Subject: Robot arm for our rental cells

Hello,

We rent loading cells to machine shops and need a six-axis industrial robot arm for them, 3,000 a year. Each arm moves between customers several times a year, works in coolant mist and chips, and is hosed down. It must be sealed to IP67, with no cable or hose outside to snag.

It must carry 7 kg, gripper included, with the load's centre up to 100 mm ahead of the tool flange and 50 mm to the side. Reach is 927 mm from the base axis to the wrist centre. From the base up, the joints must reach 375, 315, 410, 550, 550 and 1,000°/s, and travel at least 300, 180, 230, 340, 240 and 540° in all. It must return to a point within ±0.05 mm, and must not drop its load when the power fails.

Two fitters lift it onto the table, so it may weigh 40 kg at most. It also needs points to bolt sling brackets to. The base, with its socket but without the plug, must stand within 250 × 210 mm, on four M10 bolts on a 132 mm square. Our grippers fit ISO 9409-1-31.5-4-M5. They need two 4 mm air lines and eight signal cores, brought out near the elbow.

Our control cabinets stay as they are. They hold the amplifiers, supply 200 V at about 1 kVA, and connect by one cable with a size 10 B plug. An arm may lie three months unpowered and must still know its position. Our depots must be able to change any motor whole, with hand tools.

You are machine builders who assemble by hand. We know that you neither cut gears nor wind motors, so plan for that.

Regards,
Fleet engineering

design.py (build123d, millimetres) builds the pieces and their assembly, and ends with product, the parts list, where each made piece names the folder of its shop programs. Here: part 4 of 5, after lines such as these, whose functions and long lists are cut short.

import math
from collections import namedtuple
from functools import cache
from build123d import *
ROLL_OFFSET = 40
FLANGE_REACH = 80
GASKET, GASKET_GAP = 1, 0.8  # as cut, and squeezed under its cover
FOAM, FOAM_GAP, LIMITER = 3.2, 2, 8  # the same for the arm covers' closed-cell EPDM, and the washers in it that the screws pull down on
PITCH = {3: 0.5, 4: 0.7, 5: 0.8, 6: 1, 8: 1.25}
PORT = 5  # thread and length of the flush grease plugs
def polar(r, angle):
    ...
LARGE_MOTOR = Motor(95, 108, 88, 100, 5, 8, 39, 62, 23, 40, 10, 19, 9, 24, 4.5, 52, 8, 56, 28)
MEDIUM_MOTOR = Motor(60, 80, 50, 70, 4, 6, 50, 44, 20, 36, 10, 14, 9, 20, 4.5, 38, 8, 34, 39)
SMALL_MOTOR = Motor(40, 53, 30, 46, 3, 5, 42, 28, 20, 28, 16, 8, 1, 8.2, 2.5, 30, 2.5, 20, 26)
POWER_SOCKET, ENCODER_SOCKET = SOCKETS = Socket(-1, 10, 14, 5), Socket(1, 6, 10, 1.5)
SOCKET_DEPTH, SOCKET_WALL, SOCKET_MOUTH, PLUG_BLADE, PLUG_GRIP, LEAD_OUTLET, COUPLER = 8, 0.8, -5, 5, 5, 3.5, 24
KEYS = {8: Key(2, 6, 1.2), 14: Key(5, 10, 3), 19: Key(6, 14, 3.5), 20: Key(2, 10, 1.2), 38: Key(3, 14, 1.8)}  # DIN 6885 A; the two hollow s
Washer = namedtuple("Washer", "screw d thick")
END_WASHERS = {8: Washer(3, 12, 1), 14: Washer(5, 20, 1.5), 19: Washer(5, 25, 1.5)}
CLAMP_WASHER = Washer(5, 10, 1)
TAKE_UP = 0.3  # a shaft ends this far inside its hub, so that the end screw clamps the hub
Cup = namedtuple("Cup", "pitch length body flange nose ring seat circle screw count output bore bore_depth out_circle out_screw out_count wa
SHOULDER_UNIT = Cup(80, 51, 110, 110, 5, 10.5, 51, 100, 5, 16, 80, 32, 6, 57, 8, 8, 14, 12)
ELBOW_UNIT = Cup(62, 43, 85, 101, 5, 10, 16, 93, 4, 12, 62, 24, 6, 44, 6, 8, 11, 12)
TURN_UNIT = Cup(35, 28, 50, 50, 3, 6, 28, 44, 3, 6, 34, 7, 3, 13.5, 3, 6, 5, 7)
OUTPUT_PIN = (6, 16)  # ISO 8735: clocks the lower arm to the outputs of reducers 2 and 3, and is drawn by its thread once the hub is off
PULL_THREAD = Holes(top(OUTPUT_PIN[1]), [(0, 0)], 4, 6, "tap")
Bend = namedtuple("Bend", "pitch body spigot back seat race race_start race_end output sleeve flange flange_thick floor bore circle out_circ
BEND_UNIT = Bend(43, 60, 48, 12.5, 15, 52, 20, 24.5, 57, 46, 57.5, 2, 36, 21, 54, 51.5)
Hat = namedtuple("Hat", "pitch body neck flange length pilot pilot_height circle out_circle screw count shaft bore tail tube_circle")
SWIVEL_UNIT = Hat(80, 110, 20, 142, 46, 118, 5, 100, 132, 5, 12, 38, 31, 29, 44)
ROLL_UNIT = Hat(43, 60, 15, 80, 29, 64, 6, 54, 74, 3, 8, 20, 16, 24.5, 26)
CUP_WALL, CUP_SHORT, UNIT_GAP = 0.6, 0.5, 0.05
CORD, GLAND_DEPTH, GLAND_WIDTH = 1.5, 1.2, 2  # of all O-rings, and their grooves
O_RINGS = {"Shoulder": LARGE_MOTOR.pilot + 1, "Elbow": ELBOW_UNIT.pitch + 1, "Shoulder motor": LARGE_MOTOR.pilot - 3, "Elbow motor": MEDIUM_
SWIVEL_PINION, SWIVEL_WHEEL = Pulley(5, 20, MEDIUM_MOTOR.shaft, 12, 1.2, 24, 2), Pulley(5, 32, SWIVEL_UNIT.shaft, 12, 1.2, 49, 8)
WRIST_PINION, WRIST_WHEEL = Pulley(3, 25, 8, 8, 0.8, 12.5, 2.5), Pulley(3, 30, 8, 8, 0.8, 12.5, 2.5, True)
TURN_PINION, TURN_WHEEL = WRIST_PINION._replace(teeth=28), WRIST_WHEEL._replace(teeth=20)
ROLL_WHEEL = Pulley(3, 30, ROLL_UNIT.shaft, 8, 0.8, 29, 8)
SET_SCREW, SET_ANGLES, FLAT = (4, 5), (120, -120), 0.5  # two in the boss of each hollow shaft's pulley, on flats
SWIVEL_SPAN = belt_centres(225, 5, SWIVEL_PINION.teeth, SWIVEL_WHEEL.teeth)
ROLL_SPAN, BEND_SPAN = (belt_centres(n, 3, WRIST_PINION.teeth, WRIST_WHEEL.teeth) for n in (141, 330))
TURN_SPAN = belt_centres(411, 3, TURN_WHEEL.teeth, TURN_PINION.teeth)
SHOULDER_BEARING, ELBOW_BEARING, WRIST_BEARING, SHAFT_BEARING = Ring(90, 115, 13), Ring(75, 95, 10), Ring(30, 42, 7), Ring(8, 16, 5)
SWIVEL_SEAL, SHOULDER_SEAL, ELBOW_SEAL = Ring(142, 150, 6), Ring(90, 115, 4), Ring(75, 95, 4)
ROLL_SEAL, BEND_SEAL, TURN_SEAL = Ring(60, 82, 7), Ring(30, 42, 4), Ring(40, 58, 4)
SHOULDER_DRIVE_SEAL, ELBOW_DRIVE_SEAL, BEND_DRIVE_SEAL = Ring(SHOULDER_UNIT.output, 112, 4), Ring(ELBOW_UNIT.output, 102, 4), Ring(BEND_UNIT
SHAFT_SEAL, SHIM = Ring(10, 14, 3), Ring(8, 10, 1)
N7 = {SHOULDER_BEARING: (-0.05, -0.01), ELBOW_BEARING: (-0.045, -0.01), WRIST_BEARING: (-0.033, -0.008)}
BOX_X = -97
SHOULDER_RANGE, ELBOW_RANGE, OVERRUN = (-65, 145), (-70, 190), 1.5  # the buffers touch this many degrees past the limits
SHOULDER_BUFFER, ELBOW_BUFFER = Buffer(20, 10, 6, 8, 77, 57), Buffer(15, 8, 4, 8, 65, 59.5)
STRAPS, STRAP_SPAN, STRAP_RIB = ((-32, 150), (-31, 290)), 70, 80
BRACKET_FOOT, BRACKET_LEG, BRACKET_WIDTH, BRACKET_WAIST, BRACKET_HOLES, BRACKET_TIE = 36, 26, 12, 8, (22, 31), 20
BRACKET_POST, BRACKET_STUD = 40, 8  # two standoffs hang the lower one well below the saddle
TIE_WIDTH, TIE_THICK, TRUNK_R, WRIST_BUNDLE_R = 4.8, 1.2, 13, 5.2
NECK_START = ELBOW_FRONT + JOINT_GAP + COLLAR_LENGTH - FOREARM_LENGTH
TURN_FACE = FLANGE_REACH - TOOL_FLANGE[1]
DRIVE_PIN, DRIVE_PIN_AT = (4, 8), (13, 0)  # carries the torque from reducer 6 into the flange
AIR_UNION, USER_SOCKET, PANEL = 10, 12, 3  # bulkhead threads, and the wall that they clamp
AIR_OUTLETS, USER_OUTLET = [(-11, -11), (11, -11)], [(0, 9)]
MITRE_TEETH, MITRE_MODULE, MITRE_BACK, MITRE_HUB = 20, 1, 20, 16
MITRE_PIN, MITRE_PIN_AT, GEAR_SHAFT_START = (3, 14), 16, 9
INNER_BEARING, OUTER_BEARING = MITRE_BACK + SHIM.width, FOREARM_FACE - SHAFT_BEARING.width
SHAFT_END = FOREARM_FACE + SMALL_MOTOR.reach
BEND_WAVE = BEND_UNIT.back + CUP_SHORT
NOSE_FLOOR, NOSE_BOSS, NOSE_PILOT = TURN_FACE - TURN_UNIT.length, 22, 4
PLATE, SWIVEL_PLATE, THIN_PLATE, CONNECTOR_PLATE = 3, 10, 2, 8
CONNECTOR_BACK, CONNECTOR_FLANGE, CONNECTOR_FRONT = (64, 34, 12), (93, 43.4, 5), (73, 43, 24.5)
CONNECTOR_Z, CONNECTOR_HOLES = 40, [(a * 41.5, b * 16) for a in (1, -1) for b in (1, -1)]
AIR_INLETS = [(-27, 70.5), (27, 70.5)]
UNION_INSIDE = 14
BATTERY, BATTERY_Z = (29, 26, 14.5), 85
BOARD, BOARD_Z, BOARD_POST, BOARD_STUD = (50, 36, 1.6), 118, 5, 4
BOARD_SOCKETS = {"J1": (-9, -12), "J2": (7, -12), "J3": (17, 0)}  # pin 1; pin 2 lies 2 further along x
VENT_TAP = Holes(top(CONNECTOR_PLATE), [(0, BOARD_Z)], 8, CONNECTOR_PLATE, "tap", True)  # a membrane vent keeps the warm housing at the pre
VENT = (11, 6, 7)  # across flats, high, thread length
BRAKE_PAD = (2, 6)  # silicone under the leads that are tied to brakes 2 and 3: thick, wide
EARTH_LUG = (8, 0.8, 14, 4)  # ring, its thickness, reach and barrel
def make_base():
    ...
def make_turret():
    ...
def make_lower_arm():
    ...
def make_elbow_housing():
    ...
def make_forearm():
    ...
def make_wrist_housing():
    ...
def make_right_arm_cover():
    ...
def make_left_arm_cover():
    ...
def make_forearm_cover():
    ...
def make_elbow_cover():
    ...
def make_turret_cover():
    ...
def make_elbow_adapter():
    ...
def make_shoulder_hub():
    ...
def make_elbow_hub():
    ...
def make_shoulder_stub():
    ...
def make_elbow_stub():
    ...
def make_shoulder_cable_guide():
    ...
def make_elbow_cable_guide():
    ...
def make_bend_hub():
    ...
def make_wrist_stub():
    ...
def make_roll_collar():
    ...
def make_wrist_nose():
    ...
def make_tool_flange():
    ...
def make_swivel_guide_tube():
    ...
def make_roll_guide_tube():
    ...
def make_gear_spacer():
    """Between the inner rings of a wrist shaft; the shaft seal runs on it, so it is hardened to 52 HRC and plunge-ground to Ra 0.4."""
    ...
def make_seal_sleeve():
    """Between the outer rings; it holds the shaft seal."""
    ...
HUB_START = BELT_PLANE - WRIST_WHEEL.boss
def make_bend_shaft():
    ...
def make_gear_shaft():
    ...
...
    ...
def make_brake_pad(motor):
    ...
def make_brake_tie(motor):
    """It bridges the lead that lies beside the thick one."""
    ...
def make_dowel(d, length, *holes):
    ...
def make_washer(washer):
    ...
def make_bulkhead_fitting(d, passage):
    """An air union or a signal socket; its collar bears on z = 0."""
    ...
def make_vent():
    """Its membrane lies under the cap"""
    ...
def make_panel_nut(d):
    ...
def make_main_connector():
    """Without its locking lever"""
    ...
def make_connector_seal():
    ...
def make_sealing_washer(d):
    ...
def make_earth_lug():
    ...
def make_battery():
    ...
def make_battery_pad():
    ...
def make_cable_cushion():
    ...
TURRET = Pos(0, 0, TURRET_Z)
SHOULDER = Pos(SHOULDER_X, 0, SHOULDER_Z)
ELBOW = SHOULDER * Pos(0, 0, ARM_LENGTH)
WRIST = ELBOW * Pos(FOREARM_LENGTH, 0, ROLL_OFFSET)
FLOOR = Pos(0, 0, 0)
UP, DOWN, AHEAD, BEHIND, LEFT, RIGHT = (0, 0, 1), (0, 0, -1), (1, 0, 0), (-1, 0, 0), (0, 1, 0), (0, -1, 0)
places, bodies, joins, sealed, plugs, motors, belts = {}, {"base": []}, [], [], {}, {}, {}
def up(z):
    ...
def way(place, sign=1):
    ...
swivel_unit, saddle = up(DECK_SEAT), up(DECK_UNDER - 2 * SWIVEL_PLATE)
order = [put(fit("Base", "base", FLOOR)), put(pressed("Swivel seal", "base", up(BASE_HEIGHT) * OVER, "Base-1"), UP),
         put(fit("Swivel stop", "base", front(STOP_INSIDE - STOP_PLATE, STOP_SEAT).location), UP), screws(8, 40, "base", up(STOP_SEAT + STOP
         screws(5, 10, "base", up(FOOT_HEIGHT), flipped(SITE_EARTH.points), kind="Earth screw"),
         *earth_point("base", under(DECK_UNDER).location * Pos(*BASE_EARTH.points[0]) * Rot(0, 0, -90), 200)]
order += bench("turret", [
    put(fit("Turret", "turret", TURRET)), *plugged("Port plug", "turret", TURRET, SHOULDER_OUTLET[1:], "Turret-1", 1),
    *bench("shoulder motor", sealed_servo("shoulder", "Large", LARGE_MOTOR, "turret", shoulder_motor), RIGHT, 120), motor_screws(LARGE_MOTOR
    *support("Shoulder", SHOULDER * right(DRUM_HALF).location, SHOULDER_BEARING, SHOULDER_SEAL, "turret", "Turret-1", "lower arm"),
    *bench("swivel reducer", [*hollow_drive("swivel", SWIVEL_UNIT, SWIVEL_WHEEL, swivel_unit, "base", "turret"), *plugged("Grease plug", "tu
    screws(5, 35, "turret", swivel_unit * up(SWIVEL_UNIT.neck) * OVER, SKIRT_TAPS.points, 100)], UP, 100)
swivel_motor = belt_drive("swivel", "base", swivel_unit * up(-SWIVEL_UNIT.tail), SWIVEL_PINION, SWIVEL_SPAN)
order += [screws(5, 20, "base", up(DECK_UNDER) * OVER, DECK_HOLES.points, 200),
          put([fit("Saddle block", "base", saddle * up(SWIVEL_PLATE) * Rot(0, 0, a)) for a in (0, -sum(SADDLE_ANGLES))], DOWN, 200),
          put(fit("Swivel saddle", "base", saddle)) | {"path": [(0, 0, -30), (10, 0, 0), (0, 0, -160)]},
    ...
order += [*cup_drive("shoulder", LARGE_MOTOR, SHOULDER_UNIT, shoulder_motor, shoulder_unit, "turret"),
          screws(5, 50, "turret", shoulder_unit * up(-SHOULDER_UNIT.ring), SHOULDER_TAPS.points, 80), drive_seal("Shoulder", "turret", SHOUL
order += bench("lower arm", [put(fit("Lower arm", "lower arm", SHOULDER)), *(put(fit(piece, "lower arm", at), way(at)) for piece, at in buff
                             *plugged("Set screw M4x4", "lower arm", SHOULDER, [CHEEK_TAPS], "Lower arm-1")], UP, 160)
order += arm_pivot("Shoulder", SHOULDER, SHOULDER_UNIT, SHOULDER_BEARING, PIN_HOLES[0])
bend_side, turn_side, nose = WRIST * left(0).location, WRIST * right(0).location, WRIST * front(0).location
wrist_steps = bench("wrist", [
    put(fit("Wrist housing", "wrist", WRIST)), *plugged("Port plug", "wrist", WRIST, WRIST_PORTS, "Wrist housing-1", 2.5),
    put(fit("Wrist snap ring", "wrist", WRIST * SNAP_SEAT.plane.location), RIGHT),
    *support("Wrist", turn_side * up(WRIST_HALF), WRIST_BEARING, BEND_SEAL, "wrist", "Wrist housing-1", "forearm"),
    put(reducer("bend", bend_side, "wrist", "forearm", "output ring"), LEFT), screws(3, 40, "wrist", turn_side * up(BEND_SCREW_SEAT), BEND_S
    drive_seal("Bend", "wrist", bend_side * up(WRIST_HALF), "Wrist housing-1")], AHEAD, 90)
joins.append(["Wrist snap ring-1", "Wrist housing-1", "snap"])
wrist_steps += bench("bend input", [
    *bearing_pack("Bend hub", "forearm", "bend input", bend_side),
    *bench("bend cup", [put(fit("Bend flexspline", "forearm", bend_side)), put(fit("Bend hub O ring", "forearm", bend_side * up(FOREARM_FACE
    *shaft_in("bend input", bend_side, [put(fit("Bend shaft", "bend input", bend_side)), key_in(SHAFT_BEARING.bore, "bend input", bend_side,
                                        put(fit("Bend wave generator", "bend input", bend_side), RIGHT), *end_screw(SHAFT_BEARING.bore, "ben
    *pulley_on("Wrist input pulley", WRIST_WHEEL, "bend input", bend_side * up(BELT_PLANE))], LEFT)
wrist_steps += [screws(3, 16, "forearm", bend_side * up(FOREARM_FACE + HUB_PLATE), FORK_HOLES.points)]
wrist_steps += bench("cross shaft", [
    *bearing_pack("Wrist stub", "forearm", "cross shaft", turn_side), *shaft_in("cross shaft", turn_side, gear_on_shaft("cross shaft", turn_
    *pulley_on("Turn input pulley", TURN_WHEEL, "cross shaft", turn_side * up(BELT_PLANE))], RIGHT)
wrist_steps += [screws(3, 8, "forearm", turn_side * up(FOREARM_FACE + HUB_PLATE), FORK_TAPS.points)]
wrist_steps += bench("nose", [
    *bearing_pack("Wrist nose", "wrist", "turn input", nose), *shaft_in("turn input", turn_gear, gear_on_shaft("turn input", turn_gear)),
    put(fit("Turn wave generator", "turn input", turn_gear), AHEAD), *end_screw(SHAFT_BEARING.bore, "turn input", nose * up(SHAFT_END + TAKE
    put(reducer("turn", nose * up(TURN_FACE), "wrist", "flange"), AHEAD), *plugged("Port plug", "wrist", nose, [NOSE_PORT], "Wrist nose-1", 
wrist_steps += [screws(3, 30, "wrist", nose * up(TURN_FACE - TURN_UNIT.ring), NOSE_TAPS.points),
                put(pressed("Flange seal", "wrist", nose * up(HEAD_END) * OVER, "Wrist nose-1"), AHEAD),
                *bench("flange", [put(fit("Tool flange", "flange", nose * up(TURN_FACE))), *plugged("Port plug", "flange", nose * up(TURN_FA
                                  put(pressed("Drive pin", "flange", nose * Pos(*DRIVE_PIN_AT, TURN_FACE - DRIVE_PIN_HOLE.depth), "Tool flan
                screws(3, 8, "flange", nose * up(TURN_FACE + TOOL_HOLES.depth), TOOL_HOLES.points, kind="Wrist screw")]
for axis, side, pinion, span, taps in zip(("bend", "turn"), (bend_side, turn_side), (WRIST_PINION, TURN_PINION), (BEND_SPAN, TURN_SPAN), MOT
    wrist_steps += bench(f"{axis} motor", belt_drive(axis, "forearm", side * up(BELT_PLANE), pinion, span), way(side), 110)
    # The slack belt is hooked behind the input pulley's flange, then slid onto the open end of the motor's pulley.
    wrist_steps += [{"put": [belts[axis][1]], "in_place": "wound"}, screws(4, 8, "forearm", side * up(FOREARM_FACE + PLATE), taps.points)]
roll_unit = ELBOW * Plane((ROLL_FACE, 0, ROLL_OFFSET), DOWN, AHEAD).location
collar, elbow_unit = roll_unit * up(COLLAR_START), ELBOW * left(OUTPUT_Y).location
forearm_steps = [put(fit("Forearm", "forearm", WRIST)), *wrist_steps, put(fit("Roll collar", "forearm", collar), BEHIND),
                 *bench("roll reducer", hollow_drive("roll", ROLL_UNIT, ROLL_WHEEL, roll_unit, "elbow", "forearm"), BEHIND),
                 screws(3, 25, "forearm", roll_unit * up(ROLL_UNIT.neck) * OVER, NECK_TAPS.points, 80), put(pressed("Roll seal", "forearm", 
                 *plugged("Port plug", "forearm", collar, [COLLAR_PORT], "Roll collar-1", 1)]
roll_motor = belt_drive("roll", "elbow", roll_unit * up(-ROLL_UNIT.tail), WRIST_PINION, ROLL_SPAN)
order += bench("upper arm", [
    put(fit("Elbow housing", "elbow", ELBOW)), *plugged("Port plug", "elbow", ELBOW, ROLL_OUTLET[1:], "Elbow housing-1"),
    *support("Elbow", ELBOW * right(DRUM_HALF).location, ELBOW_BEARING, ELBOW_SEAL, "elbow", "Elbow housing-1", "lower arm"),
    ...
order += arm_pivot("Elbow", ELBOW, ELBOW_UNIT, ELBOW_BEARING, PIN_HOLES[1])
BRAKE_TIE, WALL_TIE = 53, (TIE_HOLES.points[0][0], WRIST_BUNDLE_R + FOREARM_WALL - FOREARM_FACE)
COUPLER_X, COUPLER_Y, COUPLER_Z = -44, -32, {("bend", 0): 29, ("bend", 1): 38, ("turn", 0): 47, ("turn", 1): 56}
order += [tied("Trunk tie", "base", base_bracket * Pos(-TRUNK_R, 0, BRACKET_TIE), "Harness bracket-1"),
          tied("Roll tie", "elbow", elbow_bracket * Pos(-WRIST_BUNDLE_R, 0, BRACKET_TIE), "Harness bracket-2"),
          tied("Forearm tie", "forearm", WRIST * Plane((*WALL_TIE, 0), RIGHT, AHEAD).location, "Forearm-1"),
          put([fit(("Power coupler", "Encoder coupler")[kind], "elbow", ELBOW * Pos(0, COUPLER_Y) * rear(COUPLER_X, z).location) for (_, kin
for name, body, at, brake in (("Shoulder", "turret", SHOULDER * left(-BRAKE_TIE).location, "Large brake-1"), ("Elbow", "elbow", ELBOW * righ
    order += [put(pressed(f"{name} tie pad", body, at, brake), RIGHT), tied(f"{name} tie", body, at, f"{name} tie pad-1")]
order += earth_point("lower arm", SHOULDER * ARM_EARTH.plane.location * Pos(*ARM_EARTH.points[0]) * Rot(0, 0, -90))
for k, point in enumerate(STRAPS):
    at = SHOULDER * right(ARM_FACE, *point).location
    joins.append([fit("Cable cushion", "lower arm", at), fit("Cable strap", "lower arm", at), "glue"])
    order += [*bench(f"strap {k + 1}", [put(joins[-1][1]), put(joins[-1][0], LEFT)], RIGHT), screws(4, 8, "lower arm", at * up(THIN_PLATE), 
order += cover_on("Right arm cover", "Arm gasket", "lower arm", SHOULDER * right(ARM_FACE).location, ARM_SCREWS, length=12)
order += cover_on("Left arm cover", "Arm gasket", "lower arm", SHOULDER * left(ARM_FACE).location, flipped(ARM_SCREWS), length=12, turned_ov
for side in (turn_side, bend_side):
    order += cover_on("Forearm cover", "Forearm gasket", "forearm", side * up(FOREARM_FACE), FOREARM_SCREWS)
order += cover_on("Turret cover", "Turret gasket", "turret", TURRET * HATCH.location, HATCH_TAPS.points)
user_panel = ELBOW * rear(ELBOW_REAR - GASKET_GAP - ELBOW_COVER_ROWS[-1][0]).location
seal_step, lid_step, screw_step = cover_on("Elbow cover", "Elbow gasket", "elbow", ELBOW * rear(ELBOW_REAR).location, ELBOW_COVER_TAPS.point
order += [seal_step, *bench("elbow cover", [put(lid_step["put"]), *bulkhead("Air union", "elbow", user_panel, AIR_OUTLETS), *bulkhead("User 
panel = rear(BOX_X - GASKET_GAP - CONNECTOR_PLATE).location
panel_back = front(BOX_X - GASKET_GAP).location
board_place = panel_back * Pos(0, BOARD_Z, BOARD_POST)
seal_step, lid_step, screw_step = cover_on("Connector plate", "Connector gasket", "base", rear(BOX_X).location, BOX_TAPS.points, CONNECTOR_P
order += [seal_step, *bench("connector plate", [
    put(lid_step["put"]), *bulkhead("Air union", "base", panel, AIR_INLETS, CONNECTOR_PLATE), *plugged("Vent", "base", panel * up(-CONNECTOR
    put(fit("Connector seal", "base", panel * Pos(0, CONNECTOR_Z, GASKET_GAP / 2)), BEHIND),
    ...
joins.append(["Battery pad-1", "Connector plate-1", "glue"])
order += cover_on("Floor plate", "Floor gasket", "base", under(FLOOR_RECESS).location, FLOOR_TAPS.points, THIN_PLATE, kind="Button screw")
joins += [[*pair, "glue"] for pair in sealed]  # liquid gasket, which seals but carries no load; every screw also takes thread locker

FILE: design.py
# ---- Harness
# No jacketed or screened cable crosses a joint. Each motor lead is six, and the user lead eight, single fine-strand ETFE cores for 600 V (1.3 across in the 5 mm leads, 0.95 in the 4 mm ones; signals as twisted pairs),
# which lie loose and greased in a slack braided PTFE sleeve and slide on each other. The earthed castings screen them. The air tubes are soft polyurethane.
# In axes 1 and 4 the cores twist over 245 mm or more, which is 200 of their diameters for half a turn; they are tied with 5 mm of slack.
# At axes 2 and 3 they cross over the motor's end and run free for 210 mm or more, in a bow over the cable guide; they flex at a radius of some 19 diameters.
# Each lead: diameter, and its place in the guide tube of axis 1. They lie side by side in the lower arm in this order, from rear to front.
LEAD = 4
TRUNK = {("elbow", 1): (LEAD, polar(10, 220)), ("air", 0): (LEAD, polar(10, 140)), ("air", 1): (LEAD, polar(10, 260)), ("user", 0): (LEAD, polar(3.6, 180)),
         ("bend", 0): (LEAD, polar(10, 100)), ("bend", 1): (LEAD, polar(3.6, 270)), ("turn", 0): (LEAD, polar(3.6, 90)), ("turn", 1): (LEAD, polar(10, 300)),
         ("roll", 0): (LEAD, polar(3.6, 0)), ("roll", 1): (LEAD, polar(10, 340)), ("elbow", 0): (5, polar(10, 60))}
SHOULDER_LEADS = {("shoulder", 0): (5, polar(10, 180)), ("shoulder", 1): (LEAD, polar(10, 20))}  # laced to the trunk until they leave it
ARM_BOND, EARTH_LEAD, BOND_WAY = ("earth", 0), 2.5, (23, 25.5)
ROLL_BUNDLE = {("bend", 0): (-2.1, -2.1), ("bend", 1): (-2.1, 2.1), ("turn", 0): (2.1, 2.1), ("turn", 1): (2.1, -2.1)}
LEAD_GAP, BEND_RADIUS, FLEX_RADIUS, FAN_R, CHANNEL_Y, BOW = 0.3, 15, 25, 13, 95, 8
CONTACTS_X, OUTER_CONTACTS = BOX_X - 2 * GASKET_GAP - CONNECTOR_PLATE + CONNECTOR_BACK[2], 19
LOOP_Z, LOOP_R = 33, 26  # a loop on the base's floor lets the connector plate come away for a new battery
UNION_END = GASKET_GAP - UNION_INSIDE


def via(body, place, point, heading):
    return [body, [round(c, 2) for c in (place * Pos(*point)).position], [round(c, 2) for c in heading]]


def plug_end(lead, body):
    at = plugs[lead[0]][lead[1]]
    return via(body, at, (0, LEAD_OUTLET - SOCKETS[lead[1]].length / 2, PLUG_GRIP), way(at, -1))


def lane(lead):
    """How far ahead of the middle of the flat bundle a lead lies."""
    widths = [d + LEAD_GAP for d, _ in TRUNK.values()]
    k = list(TRUNK).index(lead)
    return sum(widths[:k]) + widths[k] / 2 - sum(widths) / 2


def on_brake(motor, lead):
    """Where the tie holds a lead on a brake's pad: ahead of the axis, and beyond it."""
    r = motor.brake_d / 2 + BRAKE_PAD[0] + LEAD / 2
    return polar(r + (TRUNK[lead][0] - LEAD) / 2, 90 - math.degrees(lane(lead) / r))


def through_base(lead):
    """From the connector plate, under motor 1, round the service loop, past the tie and up the guide tube."""
    x, y = (0, 0) if lead == ARM_BOND else (TRUNK | SHOULDER_LEADS)[lead][1]
    low, r = LOOP_Z + x, LOOP_R
    if lead[0] == "air":
        u, z = AIR_INLETS[1 - lead[1]]
        start = [via("base", panel, (u, z, UNION_END), AHEAD), via("base", panel, (u, z - BEND_RADIUS, UNION_END - BEND_RADIUS), DOWN), via("base", FLOOR, (-SWIVEL_SPAN - 6, -u, low), AHEAD)]
    else:
        start = [via("base", FLOOR, (CONTACTS_X, -y, CONNECTOR_Z + x), AHEAD), via("base", FLOOR, (-SWIVEL_SPAN - 16, -y, low), AHEAD), via("base", FLOOR, (10 - SWIVEL_SPAN, -y, low), AHEAD)]
    return [*start, via("base", FLOOR, (r, -2 * r - y, low), AHEAD), via("base", FLOOR, (2 * r + y, -r, low), LEFT), via("base", FLOOR, (r, y, low), BEHIND),
            via("base", FLOOR, (x, y, LOOP_Z + r), UP), via("base", saddle, (x, y, -BRACKET_POST - BRACKET_TIE), UP), via("turret", TURRET, (x, y, 26), UP)]


def through_stub(x, below, y):
    """Up behind motor 2's stator, along its brake, through the shoulder stub and over the encoder."""
    tie = -BRAKE_TIE - 1
    return [via("turret", SHOULDER, (x, tie + BEND_RADIUS, -below - BEND_RADIUS), UP), via("turret", SHOULDER, (x, tie, -below), RIGHT),
            via("turret", SHOULDER, (x, y + FLEX_RADIUS, -below), RIGHT), via("lower arm", SHOULDER, (x + BOW / 2, y, FLEX_RADIUS - below), (0.2, 0, 1))]


def layer(lead):
    """In the bows every other lead lies deeper, so that they nest."""
    return list(TRUNK).index(lead) % 2 * 3.5 - CHANNEL_Y


def through_arm(lead):
    """Up the channel to axis 3; the straps' cushions press it on their ribs."""
    x, y, strapped = lane(lead), layer(lead), -STRAP_RIB - TRUNK[lead][0] / 2 - 0.15
    return [*through_stub(*on_brake(LARGE_MOTOR, lead), y), via("lower arm", SHOULDER, (x - BOW, y, 50), (-0.5, 0, 1)),
            *(via("lower arm", SHOULDER, (x + u, strapped, z), UP) for u, z in STRAPS), via("lower arm", ELBOW, (x - BOW, y, -45), (0.4, 0, 1))]


def through_elbow(lead):
    """Through the elbow stub and along brake 3; then the leads fan out to motor 3, the user panel, motor 4 and the wrist's couplers."""
    (x, z), tie = on_brake(MEDIUM_MOTOR, lead), -BRAKE_TIE - 1
    points = [via("lower arm", ELBOW, (x + BOW / 2, layer(lead), z - FLEX_RADIUS), (-0.2, 0, 1)), via("elbow", ELBOW, (x, layer(lead) + FLEX_RADIUS, z), LEFT),
              via("elbow", ELBOW, (x, tie - 3 * (lead[0] == "elbow"), z), LEFT)]
    if lead[0] == "elbow":
        return [*points, plug_end(lead, "elbow")]
    u, w = polar(1, 146 - 2.9 * lane(lead))
    points.append(via("elbow", ELBOW, (x + FAN_R * u, tie + FAN_R, z + FAN_R * w), (u, 0, w)))
    if lead[0] in ("air", "user"):
        port = (USER_OUTLET if lead[0] == "user" else AIR_OUTLETS)[lead[1] - 1]
        return [*points, via("elbow", ELBOW, (COUPLER_X - 4, -34, 1.3 * lane(lead) + 31), (-1, 0.7, -0.5)), via("elbow", user_panel, (*port, UNION_END), BEHIND)]
    if lead[0] == "roll":
        end = plug_end(lead, "elbow")
        return [*points, via("elbow", ELBOW, (1, -28, 66), (-0.4, 0.4, 1)) if lead[1] else via("elbow", Pos(*end[1]), (0, -14, 0), LEFT), end]
    return [*points, via("elbow", ELBOW, (COUPLER_X, COUPLER_Y, COUPLER_Z[lead]), BEHIND)]

def through_forearm(lead):
    """From its coupler, round to the bracket's tie, along axis 4 to the tie on the forearm's wall, and over the motors."""
    (y, z), end, back = ROLL_BUNDLE[lead], plug_end(lead, "forearm"), COUPLER_X - COUPLER
    tie, plug = WRIST * Pos(*WALL_TIE), Pos(*end[1])
    points = [via("elbow", ELBOW, (back, COUPLER_Y, COUPLER_Z[lead]), BEHIND), via("elbow", ELBOW, (back, y, ROLL_OFFSET + z), AHEAD), via("elbow", ELBOW, (0, y, ROLL_OFFSET + z), AHEAD),
              via("forearm", WRIST, (NECK_START + 20, y, z), AHEAD), via("forearm", tie, (-20, y, z), AHEAD), via("forearm", tie, (1 - z, y, z), AHEAD), via("forearm", tie, (FAN_R - z, y, 3 * LEAD + z), UP)]
    if lead == ("turn", 0):
        return [*points, via("forearm", plug, (0, 0, 3 * LEAD), DOWN), end]
    (u, v), high = polar(BEND_RADIUS, {("turn", 1): 33, ("bend", 1): 21, ("bend", 0): 10}[lead]), 2 * BEND_RADIUS + z - 2
    return [*points, via("forearm", tie, (FAN_R - z + u, y + v, high), (u, v, 0)), via("forearm", plug, (-u, -v, high), (u, v, 0)), via("forearm", plug, (0, 0, high - BEND_RADIUS), DOWN), end]


def harness():
    def cable(lead, d, points):
        return {"d": d, "finish": "light blue plastic" if lead[0] == "air" else "grey rubber" if lead[0] == "user" else ("orange rubber", "green rubber")[lead[1]], "through": points}

    cables = [cable(lead, d, through_base(lead) + through_arm(lead) + through_elbow(lead)) for lead, (d, _) in TRUNK.items()]
    cables += [cable(lead, LEAD, through_forearm(lead)) for lead in ROLL_BUNDLE]
    for lead, (d, _) in SHOULDER_LEADS.items():
        end = plug_end(lead, "turret")
        cables.append(cable(lead, d, [*through_base(lead), via("turret", Pos(*end[1]), (-17 * lead[1], 12, -62), (0.7 * lead[1], -1, 0.7)), via("turret", Pos(*end[1]), (-4 * lead[1], 0, -42), (0.3 * lead[1], 0, 1)), end]))
    for lead, d in ((("swivel", 0), 5), (("swivel", 1), LEAD)):
        end = plug_end(lead, "base")
        x, y, z = end[1]
        r = (z - CONNECTOR_Z) / 2
        cables.append(cable(lead, d, [via("base", FLOOR, (CONTACTS_X, math.copysign(OUTER_CONTACTS, y), CONNECTOR_Z), AHEAD), via("base", FLOOR, (x, y, CONNECTOR_Z), AHEAD), via("base", FLOOR, (x + r, y, z - r), UP), end]))
    for pin, colour in enumerate(("red plastic", "black plastic")):
        (u, v), (u3, v3) = ((BOARD_SOCKETS[j][0] + 2 * pin, BOARD_SOCKETS[j][1]) for j in ("J1", "J3"))
        cables.append({"d": 1, "finish": colour, "through": [
            via("base", panel_back, (u, BATTERY_Z + BATTERY[1] / 2, BOARD_POST + 10), UP), via("base", board_place, (u, v - 4, 10), UP), via("base", board_place, (u, v, 6), BEHIND), via("base", board_place, (u, v, BOARD[2]), BEHIND)]})
        cables.append({"d": 1, "finish": colour, "through": [
            via("base", board_place, (u3, v3, BOARD[2]), AHEAD), via("base", board_place, (u3, v3, 8.5), AHEAD), via("base", board_place, (u3, v3 - 4, 12.5), DOWN),
            via("base", board_place, (u3, CONNECTOR_Z + 27 - BOARD_Z, 12.5), DOWN), via("base", FLOOR, (CONTACTS_X, u3, CONNECTOR_Z + 12), BEHIND)]})
    barrel_mouth = (EARTH_LUG[2], 0, EARTH_LUG[3] / 2 + 0.2)
    base_lug, arm_lug = via("base", place_of("Earth lug-1"), barrel_mouth, RIGHT), via("lower arm", place_of("Earth lug-2"), barrel_mouth, UP)
    x, y, z = base_lug[1]
    to_base = [via("base", FLOOR, (CONTACTS_X, OUTER_CONTACTS, CONNECTOR_Z - 12), AHEAD), via("base", FLOOR, (-SWIVEL_SPAN, y + 6, 23), AHEAD), via("base", FLOOR, (LOOP_R, y + 10, 23), AHEAD),
               via("base", FLOOR, (x, y + 10, LOOP_Z + LOOP_R), UP), via("base", FLOOR, (x, y + 10, z - 10), UP), base_lug]
    to_arm = [*through_base(ARM_BOND), *through_stub(*BOND_WAY, 3.5 - CHANNEL_Y), via("lower arm", SHOULDER, (32, 3.5 - CHANNEL_Y, 18), UP), arm_lug]
    cables += [{"d": EARTH_LEAD, "finish": "#a8c41c plastic", "through": points} for points in (to_base, to_arm)]
    return cables


# ---- Parts list

BLUE = "#0a4fb0 paint"


def made(material, finish, *names):
    return {name: {"folder": name.lower().replace(" ", "_"), "material": material, "finish": finish} for name in names}


def thread(d, start, end, male=False, pitch=None):
    return {"male": male, "d": d, "pitch": pitch or PITCH[d], "from": list(start), "to": list(end)}


def tapped(patterns):
    return [thread(h.d, h.plane.from_local_coords((*p, 0)), h.plane.from_local_coords((*p, -h.depth))) for h in patterns for p in h.points]


def bought(name, material, finish, grams, threads=()):
    return {"bought": name, "material": material, "finish": finish, "grams": round(grams, 1)} | ({"threads": list(threads)} if threads else {})


def motor_parts(size, motor, rating, grams):
    name = f"AC servo motor 200 V {rating}, {motor.frame} frame, with shaft seal, 24 V brake and absolute encoder"
    return {f"{size} motor stator": bought(name, "steel", "black paint", 0.69 * grams), f"{size} brake": bought(name, "steel", "dark grey paint", 0.12 * grams),
            f"{size} encoder": bought(name, "PBT-GF30", "#8a1c1c plastic", 0.03 * grams), f"{size} motor rotor": bought(name, "steel", "steel", 0.16 * grams, tapped([shaft_tap(motor)]))}


def reducer_parts(axis, unit, size, ratio, *grams):
    """Splines and outputs are ordered nickel-plated, since their rims stand in the joint gaps."""
    name = f"{'hollow' if isinstance(unit, Hat) else 'cup'} strain wave reducer, size {size}, {ratio}:1, with crossed-roller output bearing"
    if isinstance(unit, Bend):
        taps = {"circular spline": [BEND_SPLINE_TAPS], "output ring": [BEND_OUTPUT_TAPS]}
    elif isinstance(unit, Cup):
        taps = {"circular spline": cup_spline_taps(unit), "flexspline": cup_output_taps(unit)}
    else:
        taps = {"circular spline": hat_spline_taps(unit), "flexspline": hat_output_taps(unit)}
    parts = ("circular spline", "flexspline", "crossed rollers", "wave generator", "output ring")
    return {f"{axis} {part}": bought(name, "steel", "nickel" if part in taps else "steel", g, tapped(taps.get(part, ()))) for part, g in zip(parts, grams)}


def bearing_parts(piece, name, grams):
    return {f"{piece} bearing {ring} ring": bought(name, "steel", "steel", grams / 2) for ring in ("outer", "inner")}


def seat_limits(seat, bearing):
    """The limits of N7, counted from the size that the seat is cut to."""
    skin = seat.plane.from_local_coords((0, seat.d / 2, -seat.depth / 2))
    return {"features": [{"at": [round(c, 3) for c in skin], "size": [round(bearing.d + limit - seat.d, 3) for limit in N7[bearing]]}]}


def standoff_part(d, length, stud, grams):
    threads = [thread(d, (0, 0, 0), (0, 0, -stud), True), thread(d, (0, 0, length), (0, 0, length - min(length - 1, 2 * d)))]
    return {f"Standoff M{d}": bought(f"hexagon standoff M{d} x {length}, male and female", "steel", "zinc steel", grams, threads)}


def fitting_parts(piece, name, d):
    return {piece: bought(name, "brass", "nickel", 14, [thread(d, (0, 0, 0), (0, 0, -UNION_INSIDE), True, 1)]),
            f"{piece} washer": bought(f"sealing washer {d} x {d + 3} x {GASKET}, NBR", "rubber NBR", "black rubber", 0.1),
            f"{piece} nut": bought(f"panel nut M{d} x 1", "brass", "nickel", 2, [thread(d, (0, 0, 0), (0, 0, 3), False, 1)])}


def hinge(name, on, moves, place, axis, travel=None):
    return {"name": name, "type": "hinge", "on": on, "moves": moves, "at": list(place.position), "axis": axis} | ({"range": travel} if travel else {})


def place_of(copy):
    piece, _, number = copy.rpartition("-")
    return places[piece][int(number) - 1]


def copies(name, piece):
    return [place * piece for place in places[name]]


if __name__ == "__main__":
    assembly = Compound(children=[
        place_of("Base-1") * make_base(),  # Base-1
        *copies("Earth lug", make_earth_lug()),  # Earth lug
        place_of("Turret-1") * make_turret(),  # Turret-1
        place_of("Swivel guide tube-1") * make_swivel_guide_tube(),  # Swivel guide tube-1
        place_of("Swivel input pulley-1") * make_swivel_input_pulley(),  # Swivel input pulley-1
        *copies("Power plug", make_plug(POWER_SOCKET)),  # Power plug
        *copies("Encoder plug", make_plug(ENCODER_SOCKET)),  # Encoder plug
        *copies("Power coupler", make_coupler(POWER_SOCKET)),  # Power coupler
        *copies("Encoder coupler", make_coupler(ENCODER_SOCKET)),  # Encoder coupler
        place_of("Swivel saddle-1") * make_swivel_saddle(),  # Swivel saddle-1
        *copies("Saddle block", make_saddle_block()),  # Saddle block
        *copies("Harness bracket", make_harness_bracket()),  # Harness bracket
        place_of("Swivel motor plate-1") * make_swivel_motor_plate(),  # Swivel motor plate-1
        place_of("Swivel motor pulley-1") * make_swivel_motor_pulley(),  # Swivel motor pulley-1
        *copies("Shoulder buffer", make_buffer(SHOULDER_BUFFER)),  # Shoulder buffer
        *copies("Elbow buffer", make_buffer(ELBOW_BUFFER)),  # Elbow buffer
        place_of("Lower arm-1") * make_lower_arm(),  # Lower arm-1
        place_of("Shoulder hub-1") * make_shoulder_hub(),  # Shoulder hub-1
        place_of("Shoulder stub-1") * make_shoulder_stub(),  # Shoulder stub-1
        place_of("Wrist housing-1") * make_wrist_housing(),  # Wrist housing-1
        place_of("Bend wave generator-1") * make_wave_generator(BEND_UNIT, SHAFT_BEARING.bore, BEND_WAVE, BEND_WAVE, MITRE_BACK),  # Bend wave generator-1
        place_of("Bend hub-1") * make_bend_hub(),  # Bend hub-1
        place_of("Bend shaft-1") * make_bend_shaft(),  # Bend shaft-1
        place_of("Wrist input pulley-1") * make_wrist_input_pulley(),  # Wrist input pulley-1
        place_of("Wrist stub-1") * make_wrist_stub(),  # Wrist stub-1
        *copies("Mitre gear", make_mitre_gear()),  # Mitre gear
        *copies("Gear shaft", make_gear_shaft()),  # Gear shaft
        *copies("Gear spacer", make_gear_spacer()),  # Gear spacer
        *copies("Seal sleeve", make_seal_sleeve()),  # Seal sleeve
        place_of("Turn input pulley-1") * make_turn_input_pulley(),  # Turn input pulley-1
        place_of("Wrist nose-1") * make_wrist_nose(),  # Wrist nose-1
        place_of("Turn wave generator-1") * make_wave_generator(TURN_UNIT, SHAFT_BEARING.bore, HUB_START, NOSE_FLOOR + CUP_SHORT, SHAFT_END + TAKE_UP),  # Turn wave generator-1
        place_of("Tool flange-1") * make_tool_flange(),  # Tool flange-1
        *copies("Wrist motor plate", make_wrist_motor_plate()),  # Wrist motor plate
        *copies("Wrist motor pulley", make_wrist_motor_pulley()),  # Wrist motor pulley
        place_of("Turn motor pulley-1") * make_turn_motor_pulley(),  # Turn motor pulley-1
        place_of("Forearm-1") * make_forearm(),  # Forearm-1
        place_of("Roll collar-1") * make_roll_collar(),  # Roll collar-1
        place_of("Roll guide tube-1") * make_roll_guide_tube(),  # Roll guide tube-1
        place_of("Roll input pulley-1") * make_roll_input_pulley(),  # Roll input pulley-1
        place_of("Elbow housing-1") * make_elbow_housing(),  # Elbow housing-1
        place_of("Elbow adapter-1") * make_elbow_adapter(),  # Elbow adapter-1
        place_of("Elbow hub-1") * make_elbow_hub(),  # Elbow hub-1
        place_of("Elbow stub-1") * make_elbow_stub(),  # Elbow stub-1
        place_of("Shoulder cable guide-1") * make_shoulder_cable_guide(),  # Shoulder cable guide-1
        place_of("Elbow cable guide-1") * make_elbow_cable_guide(),  # Elbow cable guide-1
        *copies("Cable cushion", make_cable_cushion()),  # Cable cushion
        *copies("Cable strap", make_cable_strap()),  # Cable strap
        *copies("Arm gasket", make_arm_gasket()),  # Arm gasket
        place_of("Right arm cover-1") * make_right_arm_cover(),  # Right arm cover-1
        place_of("Left arm cover-1") * make_left_arm_cover(),  # Left arm cover-1
        *copies("Forearm gasket", make_forearm_gasket()),  # Forearm gasket
        *copies("Forearm cover", make_forearm_cover()),  # Forearm cover
        place_of("Turret gasket-1") * make_turret_gasket(),  # Turret gasket-1
        place_of("Turret cover-1") * make_turret_cover(),  # Turret cover-1
        place_of("Elbow gasket-1") * make_elbow_gasket(),  # Elbow gasket-1
        place_of("Elbow cover-1") * make_elbow_cover(),  # Elbow cover-1
        place_of("Connector gasket-1") * make_connector_gasket(),  # Connector gasket-1
        place_of("Connector plate-1") * make_connector_plate(),  # Connector plate-1
        place_of("Connector seal-1") * make_connector_seal(),  # Connector seal-1
        place_of("Main connector-1") * make_main_connector(),  # Main connector-1
        place_of("Battery pad-1") * make_battery_pad(),  # Battery pad-1
        place_of("Battery-1") * make_battery(),  # Battery-1
        place_of("Battery holder-1") * make_battery_holder(),  # Battery holder-1
        place_of("Battery board-1") * make_battery_board(),  # Battery board-1
        place_of("Floor gasket-1") * make_floor_gasket(),  # Floor gasket-1
        place_of("Floor plate-1") * make_floor_plate(),  # Floor plate-1
        *copies("Medium motor stator", make_stator(MEDIUM_MOTOR)),  # Medium motor stator
        *copies("Medium brake", make_brake(MEDIUM_MOTOR)),  # Medium brake
        *copies("Medium encoder", make_encoder(MEDIUM_MOTOR)),  # Medium encoder
        *copies("Medium motor rotor", make_rotor(MEDIUM_MOTOR)),  # Medium motor rotor
        place_of("Large motor stator-1") * make_stator(LARGE_MOTOR),  # Large motor stator-1
        place_of("Large brake-1") * make_brake(LARGE_MOTOR),  # Large brake-1
        place_of("Large encoder-1") * make_encoder(LARGE_MOTOR),  # Large encoder-1
        place_of("Large motor rotor-1") * make_rotor(LARGE_MOTOR),  # Large motor rotor-1
        *copies("Small motor stator", make_stator(SMALL_MOTOR)),  # Small motor stator
        *copies("Small brake", make_brake(SMALL_MOTOR)),  # Small brake
        *copies("Small encoder", make_encoder(SMALL_MOTOR)),  # Small encoder
        *copies("Small motor rotor", make_rotor(SMALL_MOTOR)),  # Small motor rotor
        place_of("Swivel circular spline-1") * make_hat_spline(SWIVEL_UNIT),  # Swivel circular spline-1
        place_of("Swivel crossed rollers-1") * make_rollers(SWIVEL_UNIT),  # Swivel crossed rollers-1
        place_of("Swivel flexspline-1") * make_hat_flexspline(SWIVEL_UNIT),  # Swivel flexspline-1
        place_of("Swivel wave generator-1") * make_hollow_wave_generator(SWIVEL_UNIT, SWIVEL_WHEEL),  # Swivel wave generator-1
        place_of("Shoulder wave generator-1") * make_motor_wave_generator(LARGE_MOTOR, SHOULDER_UNIT),  # Shoulder wave generator-1
        place_of("Shoulder circular spline-1") * make_cup_spline(SHOULDER_UNIT),  # Shoulder circular spline-1
        place_of("Shoulder crossed rollers-1") * make_rollers(SHOULDER_UNIT),  # Shoulder crossed rollers-1
        place_of("Shoulder flexspline-1") * make_cup_flexspline(SHOULDER_UNIT),  # Shoulder flexspline-1
        place_of("Bend circular spline-1") * make_bend_spline(),  # Bend circular spline-1
        place_of("Bend output ring-1") * make_bend_output_ring(),  # Bend output ring-1
        place_of("Bend crossed rollers-1") * make_rollers(BEND_UNIT),  # Bend crossed rollers-1
        place_of("Bend flexspline-1") * make_bend_flexspline(),  # Bend flexspline-1
        place_of("Turn circular spline-1") * make_cup_spline(TURN_UNIT),  # Turn circular spline-1
        place_of("Turn crossed rollers-1") * make_rollers(TURN_UNIT),  # Turn crossed rollers-1
        place_of("Turn flexspline-1") * make_cup_flexspline(TURN_UNIT),  # Turn flexspline-1
        place_of("Roll circular spline-1") * make_hat_spline(ROLL_UNIT),  # Roll circular spline-1
        place_of("Roll crossed rollers-1") * make_rollers(ROLL_UNIT),  # Roll crossed rollers-1
        place_of("Roll flexspline-1") * make_hat_flexspline(ROLL_UNIT),  # Roll flexspline-1
        place_of("Roll wave generator-1") * make_hollow_wave_generator(ROLL_UNIT, ROLL_WHEEL),  # Roll wave generator-1
        place_of("Elbow wave generator-1") * make_motor_wave_generator(MEDIUM_MOTOR, ELBOW_UNIT),  # Elbow wave generator-1
        place_of("Elbow circular spline-1") * make_cup_spline(ELBOW_UNIT),  # Elbow circular spline-1
        place_of("Elbow crossed rollers-1") * make_rollers(ELBOW_UNIT),  # Elbow crossed rollers-1
        place_of("Elbow flexspline-1") * make_cup_flexspline(ELBOW_UNIT),  # Elbow flexspline-1
        place_of("Shoulder bearing outer ring-1") * make_bearing_ring(SHOULDER_BEARING, outer=True),  # Shoulder bearing outer ring-1
        place_of("Shoulder bearing inner ring-1") * make_bearing_ring(SHOULDER_BEARING, outer=False),  # Shoulder bearing inner ring-1
        place_of("Wrist bearing outer ring-1") * make_bearing_ring(WRIST_BEARING, outer=True),  # Wrist bearing outer ring-1
        place_of("Wrist bearing inner ring-1") * make_bearing_ring(WRIST_BEARING, outer=False),  # Wrist bearing inner ring-1
        *copies("Shaft bearing outer ring", make_bearing_ring(SHAFT_BEARING, outer=True)),  # Shaft bearing outer ring
        *copies("Shaft bearing inner ring", make_bearing_ring(SHAFT_BEARING, outer=False)),  # Shaft bearing inner ring
        place_of("Elbow bearing outer ring-1") * make_bearing_ring(ELBOW_BEARING, outer=True),  # Elbow bearing outer ring-1
        place_of("Elbow bearing inner ring-1") * make_bearing_ring(ELBOW_BEARING, outer=False),  # Elbow bearing inner ring-1
        place_of("Swivel seal-1") * make_lip_seal(SWIVEL_SEAL),  # Swivel seal-1
        place_of("Shoulder seal-1") * make_lip_seal(SHOULDER_SEAL),  # Shoulder seal-1
        place_of("Wrist seal-1") * make_lip_seal(BEND_SEAL),  # Wrist seal-1
        place_of("Flange seal-1") * make_lip_seal(TURN_SEAL),  # Flange seal-1
        place_of("Roll seal-1") * make_lip_seal(ROLL_SEAL),  # Roll seal-1
        place_of("Elbow seal-1") * make_lip_seal(ELBOW_SEAL),  # Elbow seal-1
        place_of("Shoulder drive seal-1") * make_lip_seal(SHOULDER_DRIVE_SEAL),  # Shoulder drive seal-1
        place_of("Elbow drive seal-1") * make_lip_seal(ELBOW_DRIVE_SEAL),  # Elbow drive seal-1
        place_of("Bend drive seal-1") * make_lip_seal(BEND_DRIVE_SEAL),  # Bend drive seal-1
        *copies("Shaft seal", make_lip_seal(SHAFT_SEAL)),  # Shaft seal
        place_of("Shoulder O ring-1") * make_o_ring("Shoulder"),  # Shoulder O ring-1
        place_of("Shoulder motor O ring-1") * make_o_ring("Shoulder motor"),  # Shoulder motor O ring-1
        place_of("Elbow motor O ring-1") * make_o_ring("Elbow motor"),  # Elbow motor O ring-1
        place_of("Bend hub O ring-1") * make_o_ring("Bend hub"),  # Bend hub O ring-1
        place_of("Elbow O ring-1") * make_o_ring("Elbow"),  # Elbow O ring-1
        place_of("Wrist snap ring-1") * make_snap_ring(),  # Wrist snap ring-1
        place_of("Vent-1") * make_vent(),  # Vent-1
        place_of("Key 6x14-1") * make_key(LARGE_MOTOR.shaft),  # Key 6x14-1
        *copies("Key 5x10", make_key(MEDIUM_MOTOR.shaft)),  # Key 5x10
        *copies("Key 2x6", make_key(SMALL_MOTOR.shaft)),  # Key 2x6
        place_of("Key 3x14-1") * make_key(SWIVEL_UNIT.shaft),  # Key 3x14-1
        place_of("Key 2x10-1") * make_key(ROLL_UNIT.shaft),  # Key 2x10-1
        place_of("Swivel belt-1") * make_belt(SWIVEL_WHEEL, SWIVEL_PINION, SWIVEL_SPAN),  # Swivel belt-1
        place_of("Bend belt-1") * make_belt(WRIST_WHEEL, WRIST_PINION, BEND_SPAN),  # Bend belt-1
        place_of("Turn belt-1") * make_belt(TURN_WHEEL, TURN_PINION, TURN_SPAN),  # Turn belt-1
        place_of("Roll belt-1") * make_belt(ROLL_WHEEL, WRIST_PINION, ROLL_SPAN),  # Roll belt-1
        place_of("Swivel stop-1") * make_swivel_stop(),  # Swivel stop-1
        *copies("Output pin", make_dowel(*OUTPUT_PIN, PULL_THREAD)),  # Output pin
        *copies("Gear pin", make_dowel(*MITRE_PIN)),  # Gear pin
        *copies("Shim", make_ring(SHIM)),  # Shim
        *copies("Gasket washer", make_washer(Washer(4, LIMITER, FOAM_GAP))),  # Gasket washer
        *copies("Clamp washer", make_washer(CLAMP_WASHER)),  # Clamp washer
        place_of("Trunk tie-1") * make_bracket_tie(TRUNK_R),  # Trunk tie-1
        place_of("Roll tie-1") * make_bracket_tie(WRIST_BUNDLE_R),  # Roll tie-1
        place_of("Forearm tie-1") * make_wall_tie(),  # Forearm tie-1
        place_of("Shoulder tie pad-1") * make_brake_pad(LARGE_MOTOR),  # Shoulder tie pad-1
        place_of("Shoulder tie-1") * make_brake_tie(LARGE_MOTOR),  # Shoulder tie-1
        place_of("Elbow tie pad-1") * make_brake_pad(MEDIUM_MOTOR),  # Elbow tie pad-1
        place_of("Elbow tie-1") * make_brake_tie(MEDIUM_MOTOR),  # Elbow tie-1
        place_of("End washer 25-1") * make_washer(END_WASHERS[LARGE_MOTOR.shaft]),  # End washer 25-1
        *copies("End washer 20", make_washer(END_WASHERS[MEDIUM_MOTOR.shaft])),  # End washer 20
        *copies("End washer 12", make_washer(END_WASHERS[SMALL_MOTOR.shaft])),  # End washer 12
        *copies("Grease plug", make_button_screw(6, 8)),  # Grease plug
        place_of("Drive pin-1") * make_dowel(*DRIVE_PIN),  # Drive pin-1
        place_of("Test port plug-1") * make_cap_screw(8, 12),  # Test port plug-1
        *copies("Air union washer", make_sealing_washer(AIR_UNION)),  # Air union washer
        *copies("Air union", make_bulkhead_fitting(AIR_UNION, 2.5)),  # Air union

        *copies("Air union nut", make_panel_nut(AIR_UNION)),  # Air union nut
        place_of("User socket washer-1") * make_sealing_washer(USER_SOCKET),  # User socket washer-1
        place_of("User socket-1") * make_bulkhead_fitting(USER_SOCKET, 9),  # User socket-1
        place_of("User socket nut-1") * make_panel_nut(USER_SOCKET),  # User socket nut-1
        *copies("Standoff M3", make_standoff(3, BOARD_POST, BOARD_STUD)),  # Standoff M3
        *copies("Standoff M4", make_standoff(4, BRACKET_POST, BRACKET_STUD)),  # Standoff M4
        *copies("Screw M3x5", make_cap_screw(3, 5)),  # Screw M3x5
        *copies("Screw M3x8", make_cap_screw(3, 8)),  # Screw M3x8
        *copies("Screw M3x16", make_cap_screw(3, 16)),  # Screw M3x16
        *copies("Screw M3x25", make_cap_screw(3, 25)),  # Screw M3x25
        *copies("Screw M3x30", make_cap_screw(3, 30)),  # Screw M3x30
        *copies("Screw M4x8", make_cap_screw(4, 8)),  # Screw M4x8
        *copies("Screw M4x10", make_cap_screw(4, 10)),  # Screw M4x10
        *copies("Screw M4x12", make_cap_screw(4, 12)),  # Screw M4x12
        *copies("Screw M4x16", make_cap_screw(4, 16)),  # Screw M4x16
        *copies("Screw M4x20", make_cap_screw(4, 20)),  # Screw M4x20
        *copies("Screw M5x12", make_cap_screw(5, 12)),  # Screw M5x12
        *copies("Screw M5x16", make_cap_screw(5, 16)),  # Screw M5x16
        *copies("Screw M5x20", make_cap_screw(5, 20)),  # Screw M5x20
        *copies("Screw M5x30", make_cap_screw(5, 30)),  # Screw M5x30
        *copies("Screw M5x35", make_cap_screw(5, 35)),  # Screw M5x35
        *copies("Screw M5x50", make_cap_screw(5, 50)),  # Screw M5x50
        *copies("Screw M6x25", make_cap_screw(6, 25)),  # Screw M6x25
        *copies("Screw M8x25", make_cap_screw(8, 25)),  # Screw M8x25
        *copies("Set screw M4x4", make_set_screw(4, 4)),  # Set screw M4x4
        *copies("Set screw M4x5", make_set_screw(*SET_SCREW)),  # Set screw M4x5
        *copies("Port plug", make_set_screw(PORT, PORT)),  # Port plug
        *copies("Stop screw M8x40", make_cap_screw(8, 40)),  # Stop screw M8x40
        place_of("Earth screw M5x10-1") * make_cap_screw(5, 10),  # Earth screw M5x10-1
        *copies("Wrist screw M3x8", make_cap_screw(3, 8)),  # Wrist screw M3x8
        *copies("Wrist screw M3x40", make_cap_screw(3, 40)),  # Wrist screw M3x40
        *copies("Button screw M3x6", make_button_screw(3, 6)),  # Button screw M3x6
        *copies("Button screw M4x6", make_button_screw(4, 6)),  # Button screw M4x6
        *copies("Cover screw M4x10", make_cap_screw(4, 10)),  # Cover screw M4x10
        *copies("Cover screw M4x12", make_cap_screw(4, 12)),  # Cover screw M4x12
        *copies("Cover screw M4x16", make_cap_screw(4, 16)),  # Cover screw M4x16
        *copies("Button screw M4x10", make_button_screw(4, 10)),  # Button screw M4x10
    ])

    standards = {"Screw": ("ISO4762", "blackened steel"), "Cover screw": ("ISO4762", "stainless steel"), "Button screw": ("ISO7380", "stainless steel"), "Set screw": ("ISO4026", "blackened steel"),
                 "Wrist screw": ("ISO4762", "stainless steel"), "Earth screw": ("ISO4762", "stainless steel"), "Stop screw": ("ISO4762", "zinc steel")}  # the stop's are 12.9 in zinc flake
    seals = {"Swivel": SWIVEL_SEAL, "Shoulder": SHOULDER_SEAL, "Elbow": ELBOW_SEAL, "Roll": ROLL_SEAL, "Wrist": BEND_SEAL, "Flange": TURN_SEAL,
             "Shoulder drive": SHOULDER_DRIVE_SEAL, "Elbow drive": ELBOW_DRIVE_SEAL, "Bend drive": BEND_DRIVE_SEAL, "Shaft": SHAFT_SEAL}
    tool_point = list((WRIST * Pos(FLANGE_REACH, 0, 0)).position)

    product = {
        "name": "Six-axis handling robot, 7 kg payload, 927 mm reach",
        "yearly": 3000,
        "pieces": {
            **made("aluminium A356", BLUE, "Base", "Turret", "Lower arm", "Elbow housing", "Forearm", "Wrist housing"),  # brought to T6 before machining
            **made("aluminium A380", BLUE, "Right arm cover", "Left arm cover", "Forearm cover", "Elbow cover", "Turret cover"),
            **made("aluminium 6061-T6", BLUE, "Roll collar", "Wrist nose"),
            **made("aluminium 6061-T6", "aluminium", "Elbow adapter", "Swivel motor pulley", "Swivel input pulley", "Wrist motor pulley", "Wrist input pulley",
                   "Roll input pulley", "Turn motor pulley", "Turn input pulley"),
            **made("steel C45", "blackened steel", "Shoulder hub", "Elbow hub", "Bend hub", "Bend shaft", "Gear shaft"),
            **made("steel C45", "nickel", "Shoulder stub", "Elbow stub", "Wrist stub"),
            **made("free-cutting steel 11SMnPb30", "blackened steel", "Seal sleeve"),
            **made("steel C45", "steel", "Gear spacer"),
            **made("stainless steel 303", "stainless steel", "Tool flange"),
            **made("acetal (POM)", "white plastic", "Swivel guide tube", "Roll guide tube", "Shoulder cable guide", "Elbow cable guide"),
            **made("aluminium 5052-H32", "aluminium", "Swivel motor plate", "Swivel saddle", "Saddle block"),
            **made("aluminium 7075-T6", "aluminium", "Wrist motor plate"),
            **made("wear steel 450 HB", BLUE, "Swivel stop"),
            **made("mild steel S235", "zinc steel", "Cable strap"),
            **made("mild steel S235", BLUE, "Floor plate"),
            **made("aluminium 5052-H32", BLUE, "Connector plate"),
            **made("steel DC01", "zinc steel", "Battery holder", "Harness bracket"),
            **made("foam", "#0a3f90 rubber", "Arm gasket"),
            **made("rubber NBR", "#0a3f90 rubber", "Forearm gasket", "Elbow gasket", "Turret gasket", "Connector gasket", "Floor gasket"),
            **made("FR4", "green plastic", "Battery board"),
            **motor_parts("Large", LARGE_MOTOR, "750 W 2.39 N m", 2600),
            **motor_parts("Medium", MEDIUM_MOTOR, "400 W 1.27 N m", 1150),
            **motor_parts("Small", SMALL_MOTOR, "120 W 0.38 N m", 430),
            **reducer_parts("Swivel", SWIVEL_UNIT, 32, 50, 1480, 2080, 34, 600),
            **reducer_parts("Shoulder", SHOULDER_UNIT, 32, 80, 1445, 455, 25, 485),
            **reducer_parts("Elbow", ELBOW_UNIT, 25, 80, 880, 280, 11, 220),
            **reducer_parts("Roll", ROLL_UNIT, 17, 50, 275, 460, 5, 115),
            **reducer_parts("Bend", BEND_UNIT, 17, 50, 80, 65, 5, 70, 60),
            **reducer_parts("Turn", TURN_UNIT, 14, 50, 185, 65, 2, 33),
            **bearing_parts("Shoulder", "ball bearing 6818-2RS, 90 x 115 x 13", 280),
            **bearing_parts("Elbow", "ball bearing 6815-2RS, 75 x 95 x 10", 150),
            **bearing_parts("Wrist", "ball bearing 6806-2RS, 30 x 42 x 7", 26),
            **bearing_parts("Shaft", "ball bearing 688-2RS C3, 8 x 16 x 5", 4),
            **{f"{name} seal": bought(f"rotary lip seal {s.bore} x {s.d} x {s.width}, NBR", "rubber NBR", "#0a3f90 rubber", (s.d**2 - s.bore**2) * s.width / 1000) for name, s in seals.items()},
            **{f"{name} O ring": {"bought": f"ORING {d}x{CORD}"} for name, d in O_RINGS.items()},
            **{f"Key {k.size}x{k.length}": bought(f"parallel key DIN 6885 A {k.size} x {k.size} x {k.length}", "steel", "steel", k.size**2 * k.length * 0.0073) for k in KEYS.values()},
            **{f"{name} belt": bought(f"timing belt HTD {size}", "rubber CR", "black rubber", 7) for name, size in (("Swivel", "225-5M-9"), ("Roll", "141-3M-6"), ("Bend", "330-3M-6"), ("Turn", "411-3M-6"))},
            **{f"End washer {w.d}": bought(f"wide washer {w.screw + 0.3} x {w.d} x {w.thick}", "steel", "zinc steel", w.d**2 * w.thick * 0.0058) for w in END_WASHERS.values()},
            **{name: {"bought": f"{standard} {name.split()[-1]}", "finish": finish} for name in places for kind, (standard, finish) in standards.items() if name.startswith(kind + " M")},
            **standoff_part(3, BOARD_POST, BOARD_STUD, 1),
            **standoff_part(4, BRACKET_POST, BRACKET_STUD, 13),
            **fitting_parts("Air union", "push-in bulkhead union for 4 mm air tube, M10 x 1", AIR_UNION),
            **fitting_parts("User socket", "M12 panel socket, 8 poles, 30 V 2 A, IP67", USER_SOCKET),
            "Grease plug": {"bought": "ISO7380 M6x8", "finish": "zinc steel"},
            "Test port plug": {"bought": "ISO4762 M8x12", "finish": "stainless steel"},
            "Set screw M4x4": {"bought": "ISO4026 M4x4", "finish": "stainless steel"},  # blanks the lower arm's spare threads
            "Port plug": {"bought": f"ISO4026 M{PORT}x{PORT}", "finish": "stainless steel"},
            # At the drives' peak torque a buffer bears 16 MPa and gives by a third.
            **{f"{name} buffer": bought(f"polyurethane stud buffer {b.d} x {b.height}, M{b.stud}, 92 Shore A", "TPU", "#0a3f90 plastic", b.d**2 / 50, [thread(b.stud, (0, 0, 0), (0, 0, -b.stud_length), True)])
               for name, b in (("Shoulder", SHOULDER_BUFFER), ("Elbow", ELBOW_BUFFER))},
            **{f"{name} tie": bought(f"heat-stabilised cable tie {TIE_WIDTH} x {length}", "PA6", "black plastic", length / 200) | {"flexible": True}
               for name, length in (("Trunk", 160), ("Shoulder", 300), ("Elbow", 200), ("Roll", 100), ("Forearm", 120))},
            **{f"{name} tie pad": bought(f"silicone band {m.brake_d - 2} x {BRAKE_PAD[0]} x {BRAKE_PAD[1]}, stretched on", "silicone", "grey rubber", m.brake_d / 22) for name, m in (("Shoulder", LARGE_MOTOR), ("Elbow", MEDIUM_MOTOR))},
            "Mitre gear": bought("ground spiral mitre gear, module 1, 20 teeth, bore 8 with pin hole, one of a left and right pair", "steel", "steel", 15),
            "Shim": bought("shim ring 8 x 10 x 1, graded in steps of 0.05", "steel", "steel", 0.2),
            "Gasket washer": bought("stainless spacer washer 4.3 x 8 x 2", "steel", "stainless steel", 0.6),
            "Clamp washer": bought("washer ISO 7089 5.3 x 10 x 1", "steel", "zinc steel", 0.4),
            "Output pin": bought("hardened pull dowel ISO 8735 6 x 16, with M4 thread and air flat", "steel", "steel", 2.9, tapped([PULL_THREAD])),
            "Wrist snap ring": bought("snap ring for bores SB 42, 1.5 thick", "spring steel", "blackened steel", 3.3) | {"flexible": True},
            "Vent": bought("screw-in ePTFE membrane vent M8, IP67", "steel", "stainless steel", 6, [thread(VENT_TAP.d, (0, 0, 0), (0, 0, -VENT[2]), True)]),
            "Gear pin": bought("hardened dowel pin ISO 8734 3 x 14", "steel", "steel", 0.8),
            "Drive pin": bought("hardened dowel pin ISO 8734 4 x 8", "steel", "steel", 0.8),
            "Earth lug": bought("crimp ring terminal M4 for 1.5 mm2, tinned, serrated", "copper", "zinc steel", 1),
            # The plugs' and couplers' contacts come out to pass the guide tubes.
            "Power plug": bought("keyed power plug, 2 x 3 poles at 4.2, 600 V 9 A, 20 A peak", "PA6", "black plastic", 2),
            "Encoder plug": bought("keyed signal plug, 6 poles, 50 V 2 A", "PA6", "white plastic", 0.7),
            "Power coupler": bought("in-line power plug and socket, 2 x 3 poles at 4.2, 600 V 9 A", "PA6", "black plastic", 5),
            "Encoder coupler": bought("in-line signal plug and socket, 6 poles, 50 V 2 A", "PA6", "white plastic", 2),
            "Main connector": bought("bulkhead connector, size 10 B, IP67, with clip-in modules of 20 x 16 A 500 V and 36 x 4 A 50 V, and a leading earth for 2 x 1.5 mm2", "aluminium", "grey paint", 210),
            "Connector seal": bought("flange gasket for size 10 B, 93 x 43 x 1, NBR", "rubber NBR", "black rubber", 2.2),
            "Battery": bought("lithium battery pack 3.6 V 2.4 Ah, two ER14250 primary cells, with fuse and lead", "PVC", "#5a2d82 plastic", 22),
            "Battery pad": bought("self-adhesive foam pad 24 x 16 x 3", "foam", "black rubber", 0.3),
            "Cable cushion": bought("self-adhesive foam pad 49 x 8 x 6.5", "foam", "black rubber", 0.3),
        },
        "bodies": bodies,
        "joins": joins,
        "joints": [
            hinge("swivel", "base", "turret", TURRET, UP, [-170, 170]),
            hinge("shoulder", "turret", "lower arm", SHOULDER, LEFT, list(SHOULDER_RANGE)),
            hinge("elbow", "lower arm", "elbow", ELBOW, RIGHT, list(ELBOW_RANGE)),
            hinge("roll", "elbow", "forearm", collar, AHEAD, [-190, 190]),
            hinge("bend", "forearm", "wrist", WRIST, RIGHT, [-135, 135]),
            hinge("turn", "wrist", "flange", nose * up(TURN_FACE), AHEAD, [-360, 360]),
            hinge("swivel input", "base", "swivel input", swivel_unit, UP),
            hinge("roll input", "elbow", "roll input", roll_unit, AHEAD),
            hinge("bend input", "forearm", "bend input", bend_side * up(OUTER_BEARING), RIGHT),
            hinge("turn input", "wrist", "turn input", nose * up(OUTER_BEARING), AHEAD),
            hinge("cross shaft", "wrist", "cross shaft", turn_side * up(OUTER_BEARING), RIGHT),
            *(hinge(f"{axis} rotor", on, f"{axis} rotor", place_of(motors[axis][1]), direction) for axis, on, direction in (
                ("swivel", "base", UP), ("shoulder", "turret", LEFT), ("elbow", "elbow", RIGHT), ("roll", "elbow", AHEAD), ("bend", "forearm", RIGHT), ("turn", "forearm", RIGHT))),
        ],
        "couples": [
            *({"follows": f"{axis} {shaft}", "drive": axis, "ratio": ratio, "between": [f"{axis.title()} wave generator-1", f"{axis.title()} {output}-1"], "unit": True} for axis, shaft, ratio, output in (
                ("swivel", "input", -50, "flexspline"), ("shoulder", "rotor", -80, "flexspline"), ("elbow", "rotor", 80, "flexspline"),
                ("roll", "input", -50, "flexspline"), ("bend", "input", 51, "circular spline"), ("turn", "input", -50, "flexspline"))),
            {"follows": "cross shaft", "drive": "turn input", "ratio": -1, "between": ["Mitre gear-1", "Mitre gear-2"]},
            *({"follows": f"{axis} rotor", "drive": shaft, "between": [belts[axis][0], wheel], "belt": belts[axis][1]} for axis, shaft, wheel in (
                ("swivel", "swivel input", "Swivel input pulley-1"), ("roll", "roll input", "Roll input pulley-1"),
                ("bend", "bend input", "Wrist input pulley-1"), ("turn", "cross shaft", "Turn input pulley-1"))),
        ],
        # Rated: motor torque x ratio x 0.8, or the mean torque that the reducer may bear if that is lower, as on axis 6. Peak: its limit for starting and stopping.
        # At full speed reducer 2 turns at 4200 rpm of an allowed 4800, reducer 3 at 5470 of 5600, reducer 6 at 8330 of 8500; the mitre gears run at 8.7 m/s.
        "drives": [
            {"joint": "swivel", "by": motors["swivel"], "rated": 81, "peak": 250, "speed": 375, "brake": True},
            {"joint": "shoulder", "by": motors["shoulder"], "rated": 153, "peak": 395, "speed": 315, "brake": True},
            {"joint": "elbow", "by": motors["elbow"], "rated": 81, "peak": 178, "speed": 410, "brake": True},
            {"joint": "roll", "by": motors["roll"], "rated": 18, "peak": 44, "speed": 550, "brake": True},
            {"joint": "bend", "by": motors["bend"], "rated": 18, "peak": 44, "speed": 550, "brake": True},
            {"joint": "turn", "by": motors["turn"], "rated": 9, "peak": 23, "speed": 1000, "brake": True, "with": "bend"},
        ],
        "tools": [{"on": "Tool flange-1", "at": tool_point, "payload_kg": 7}],
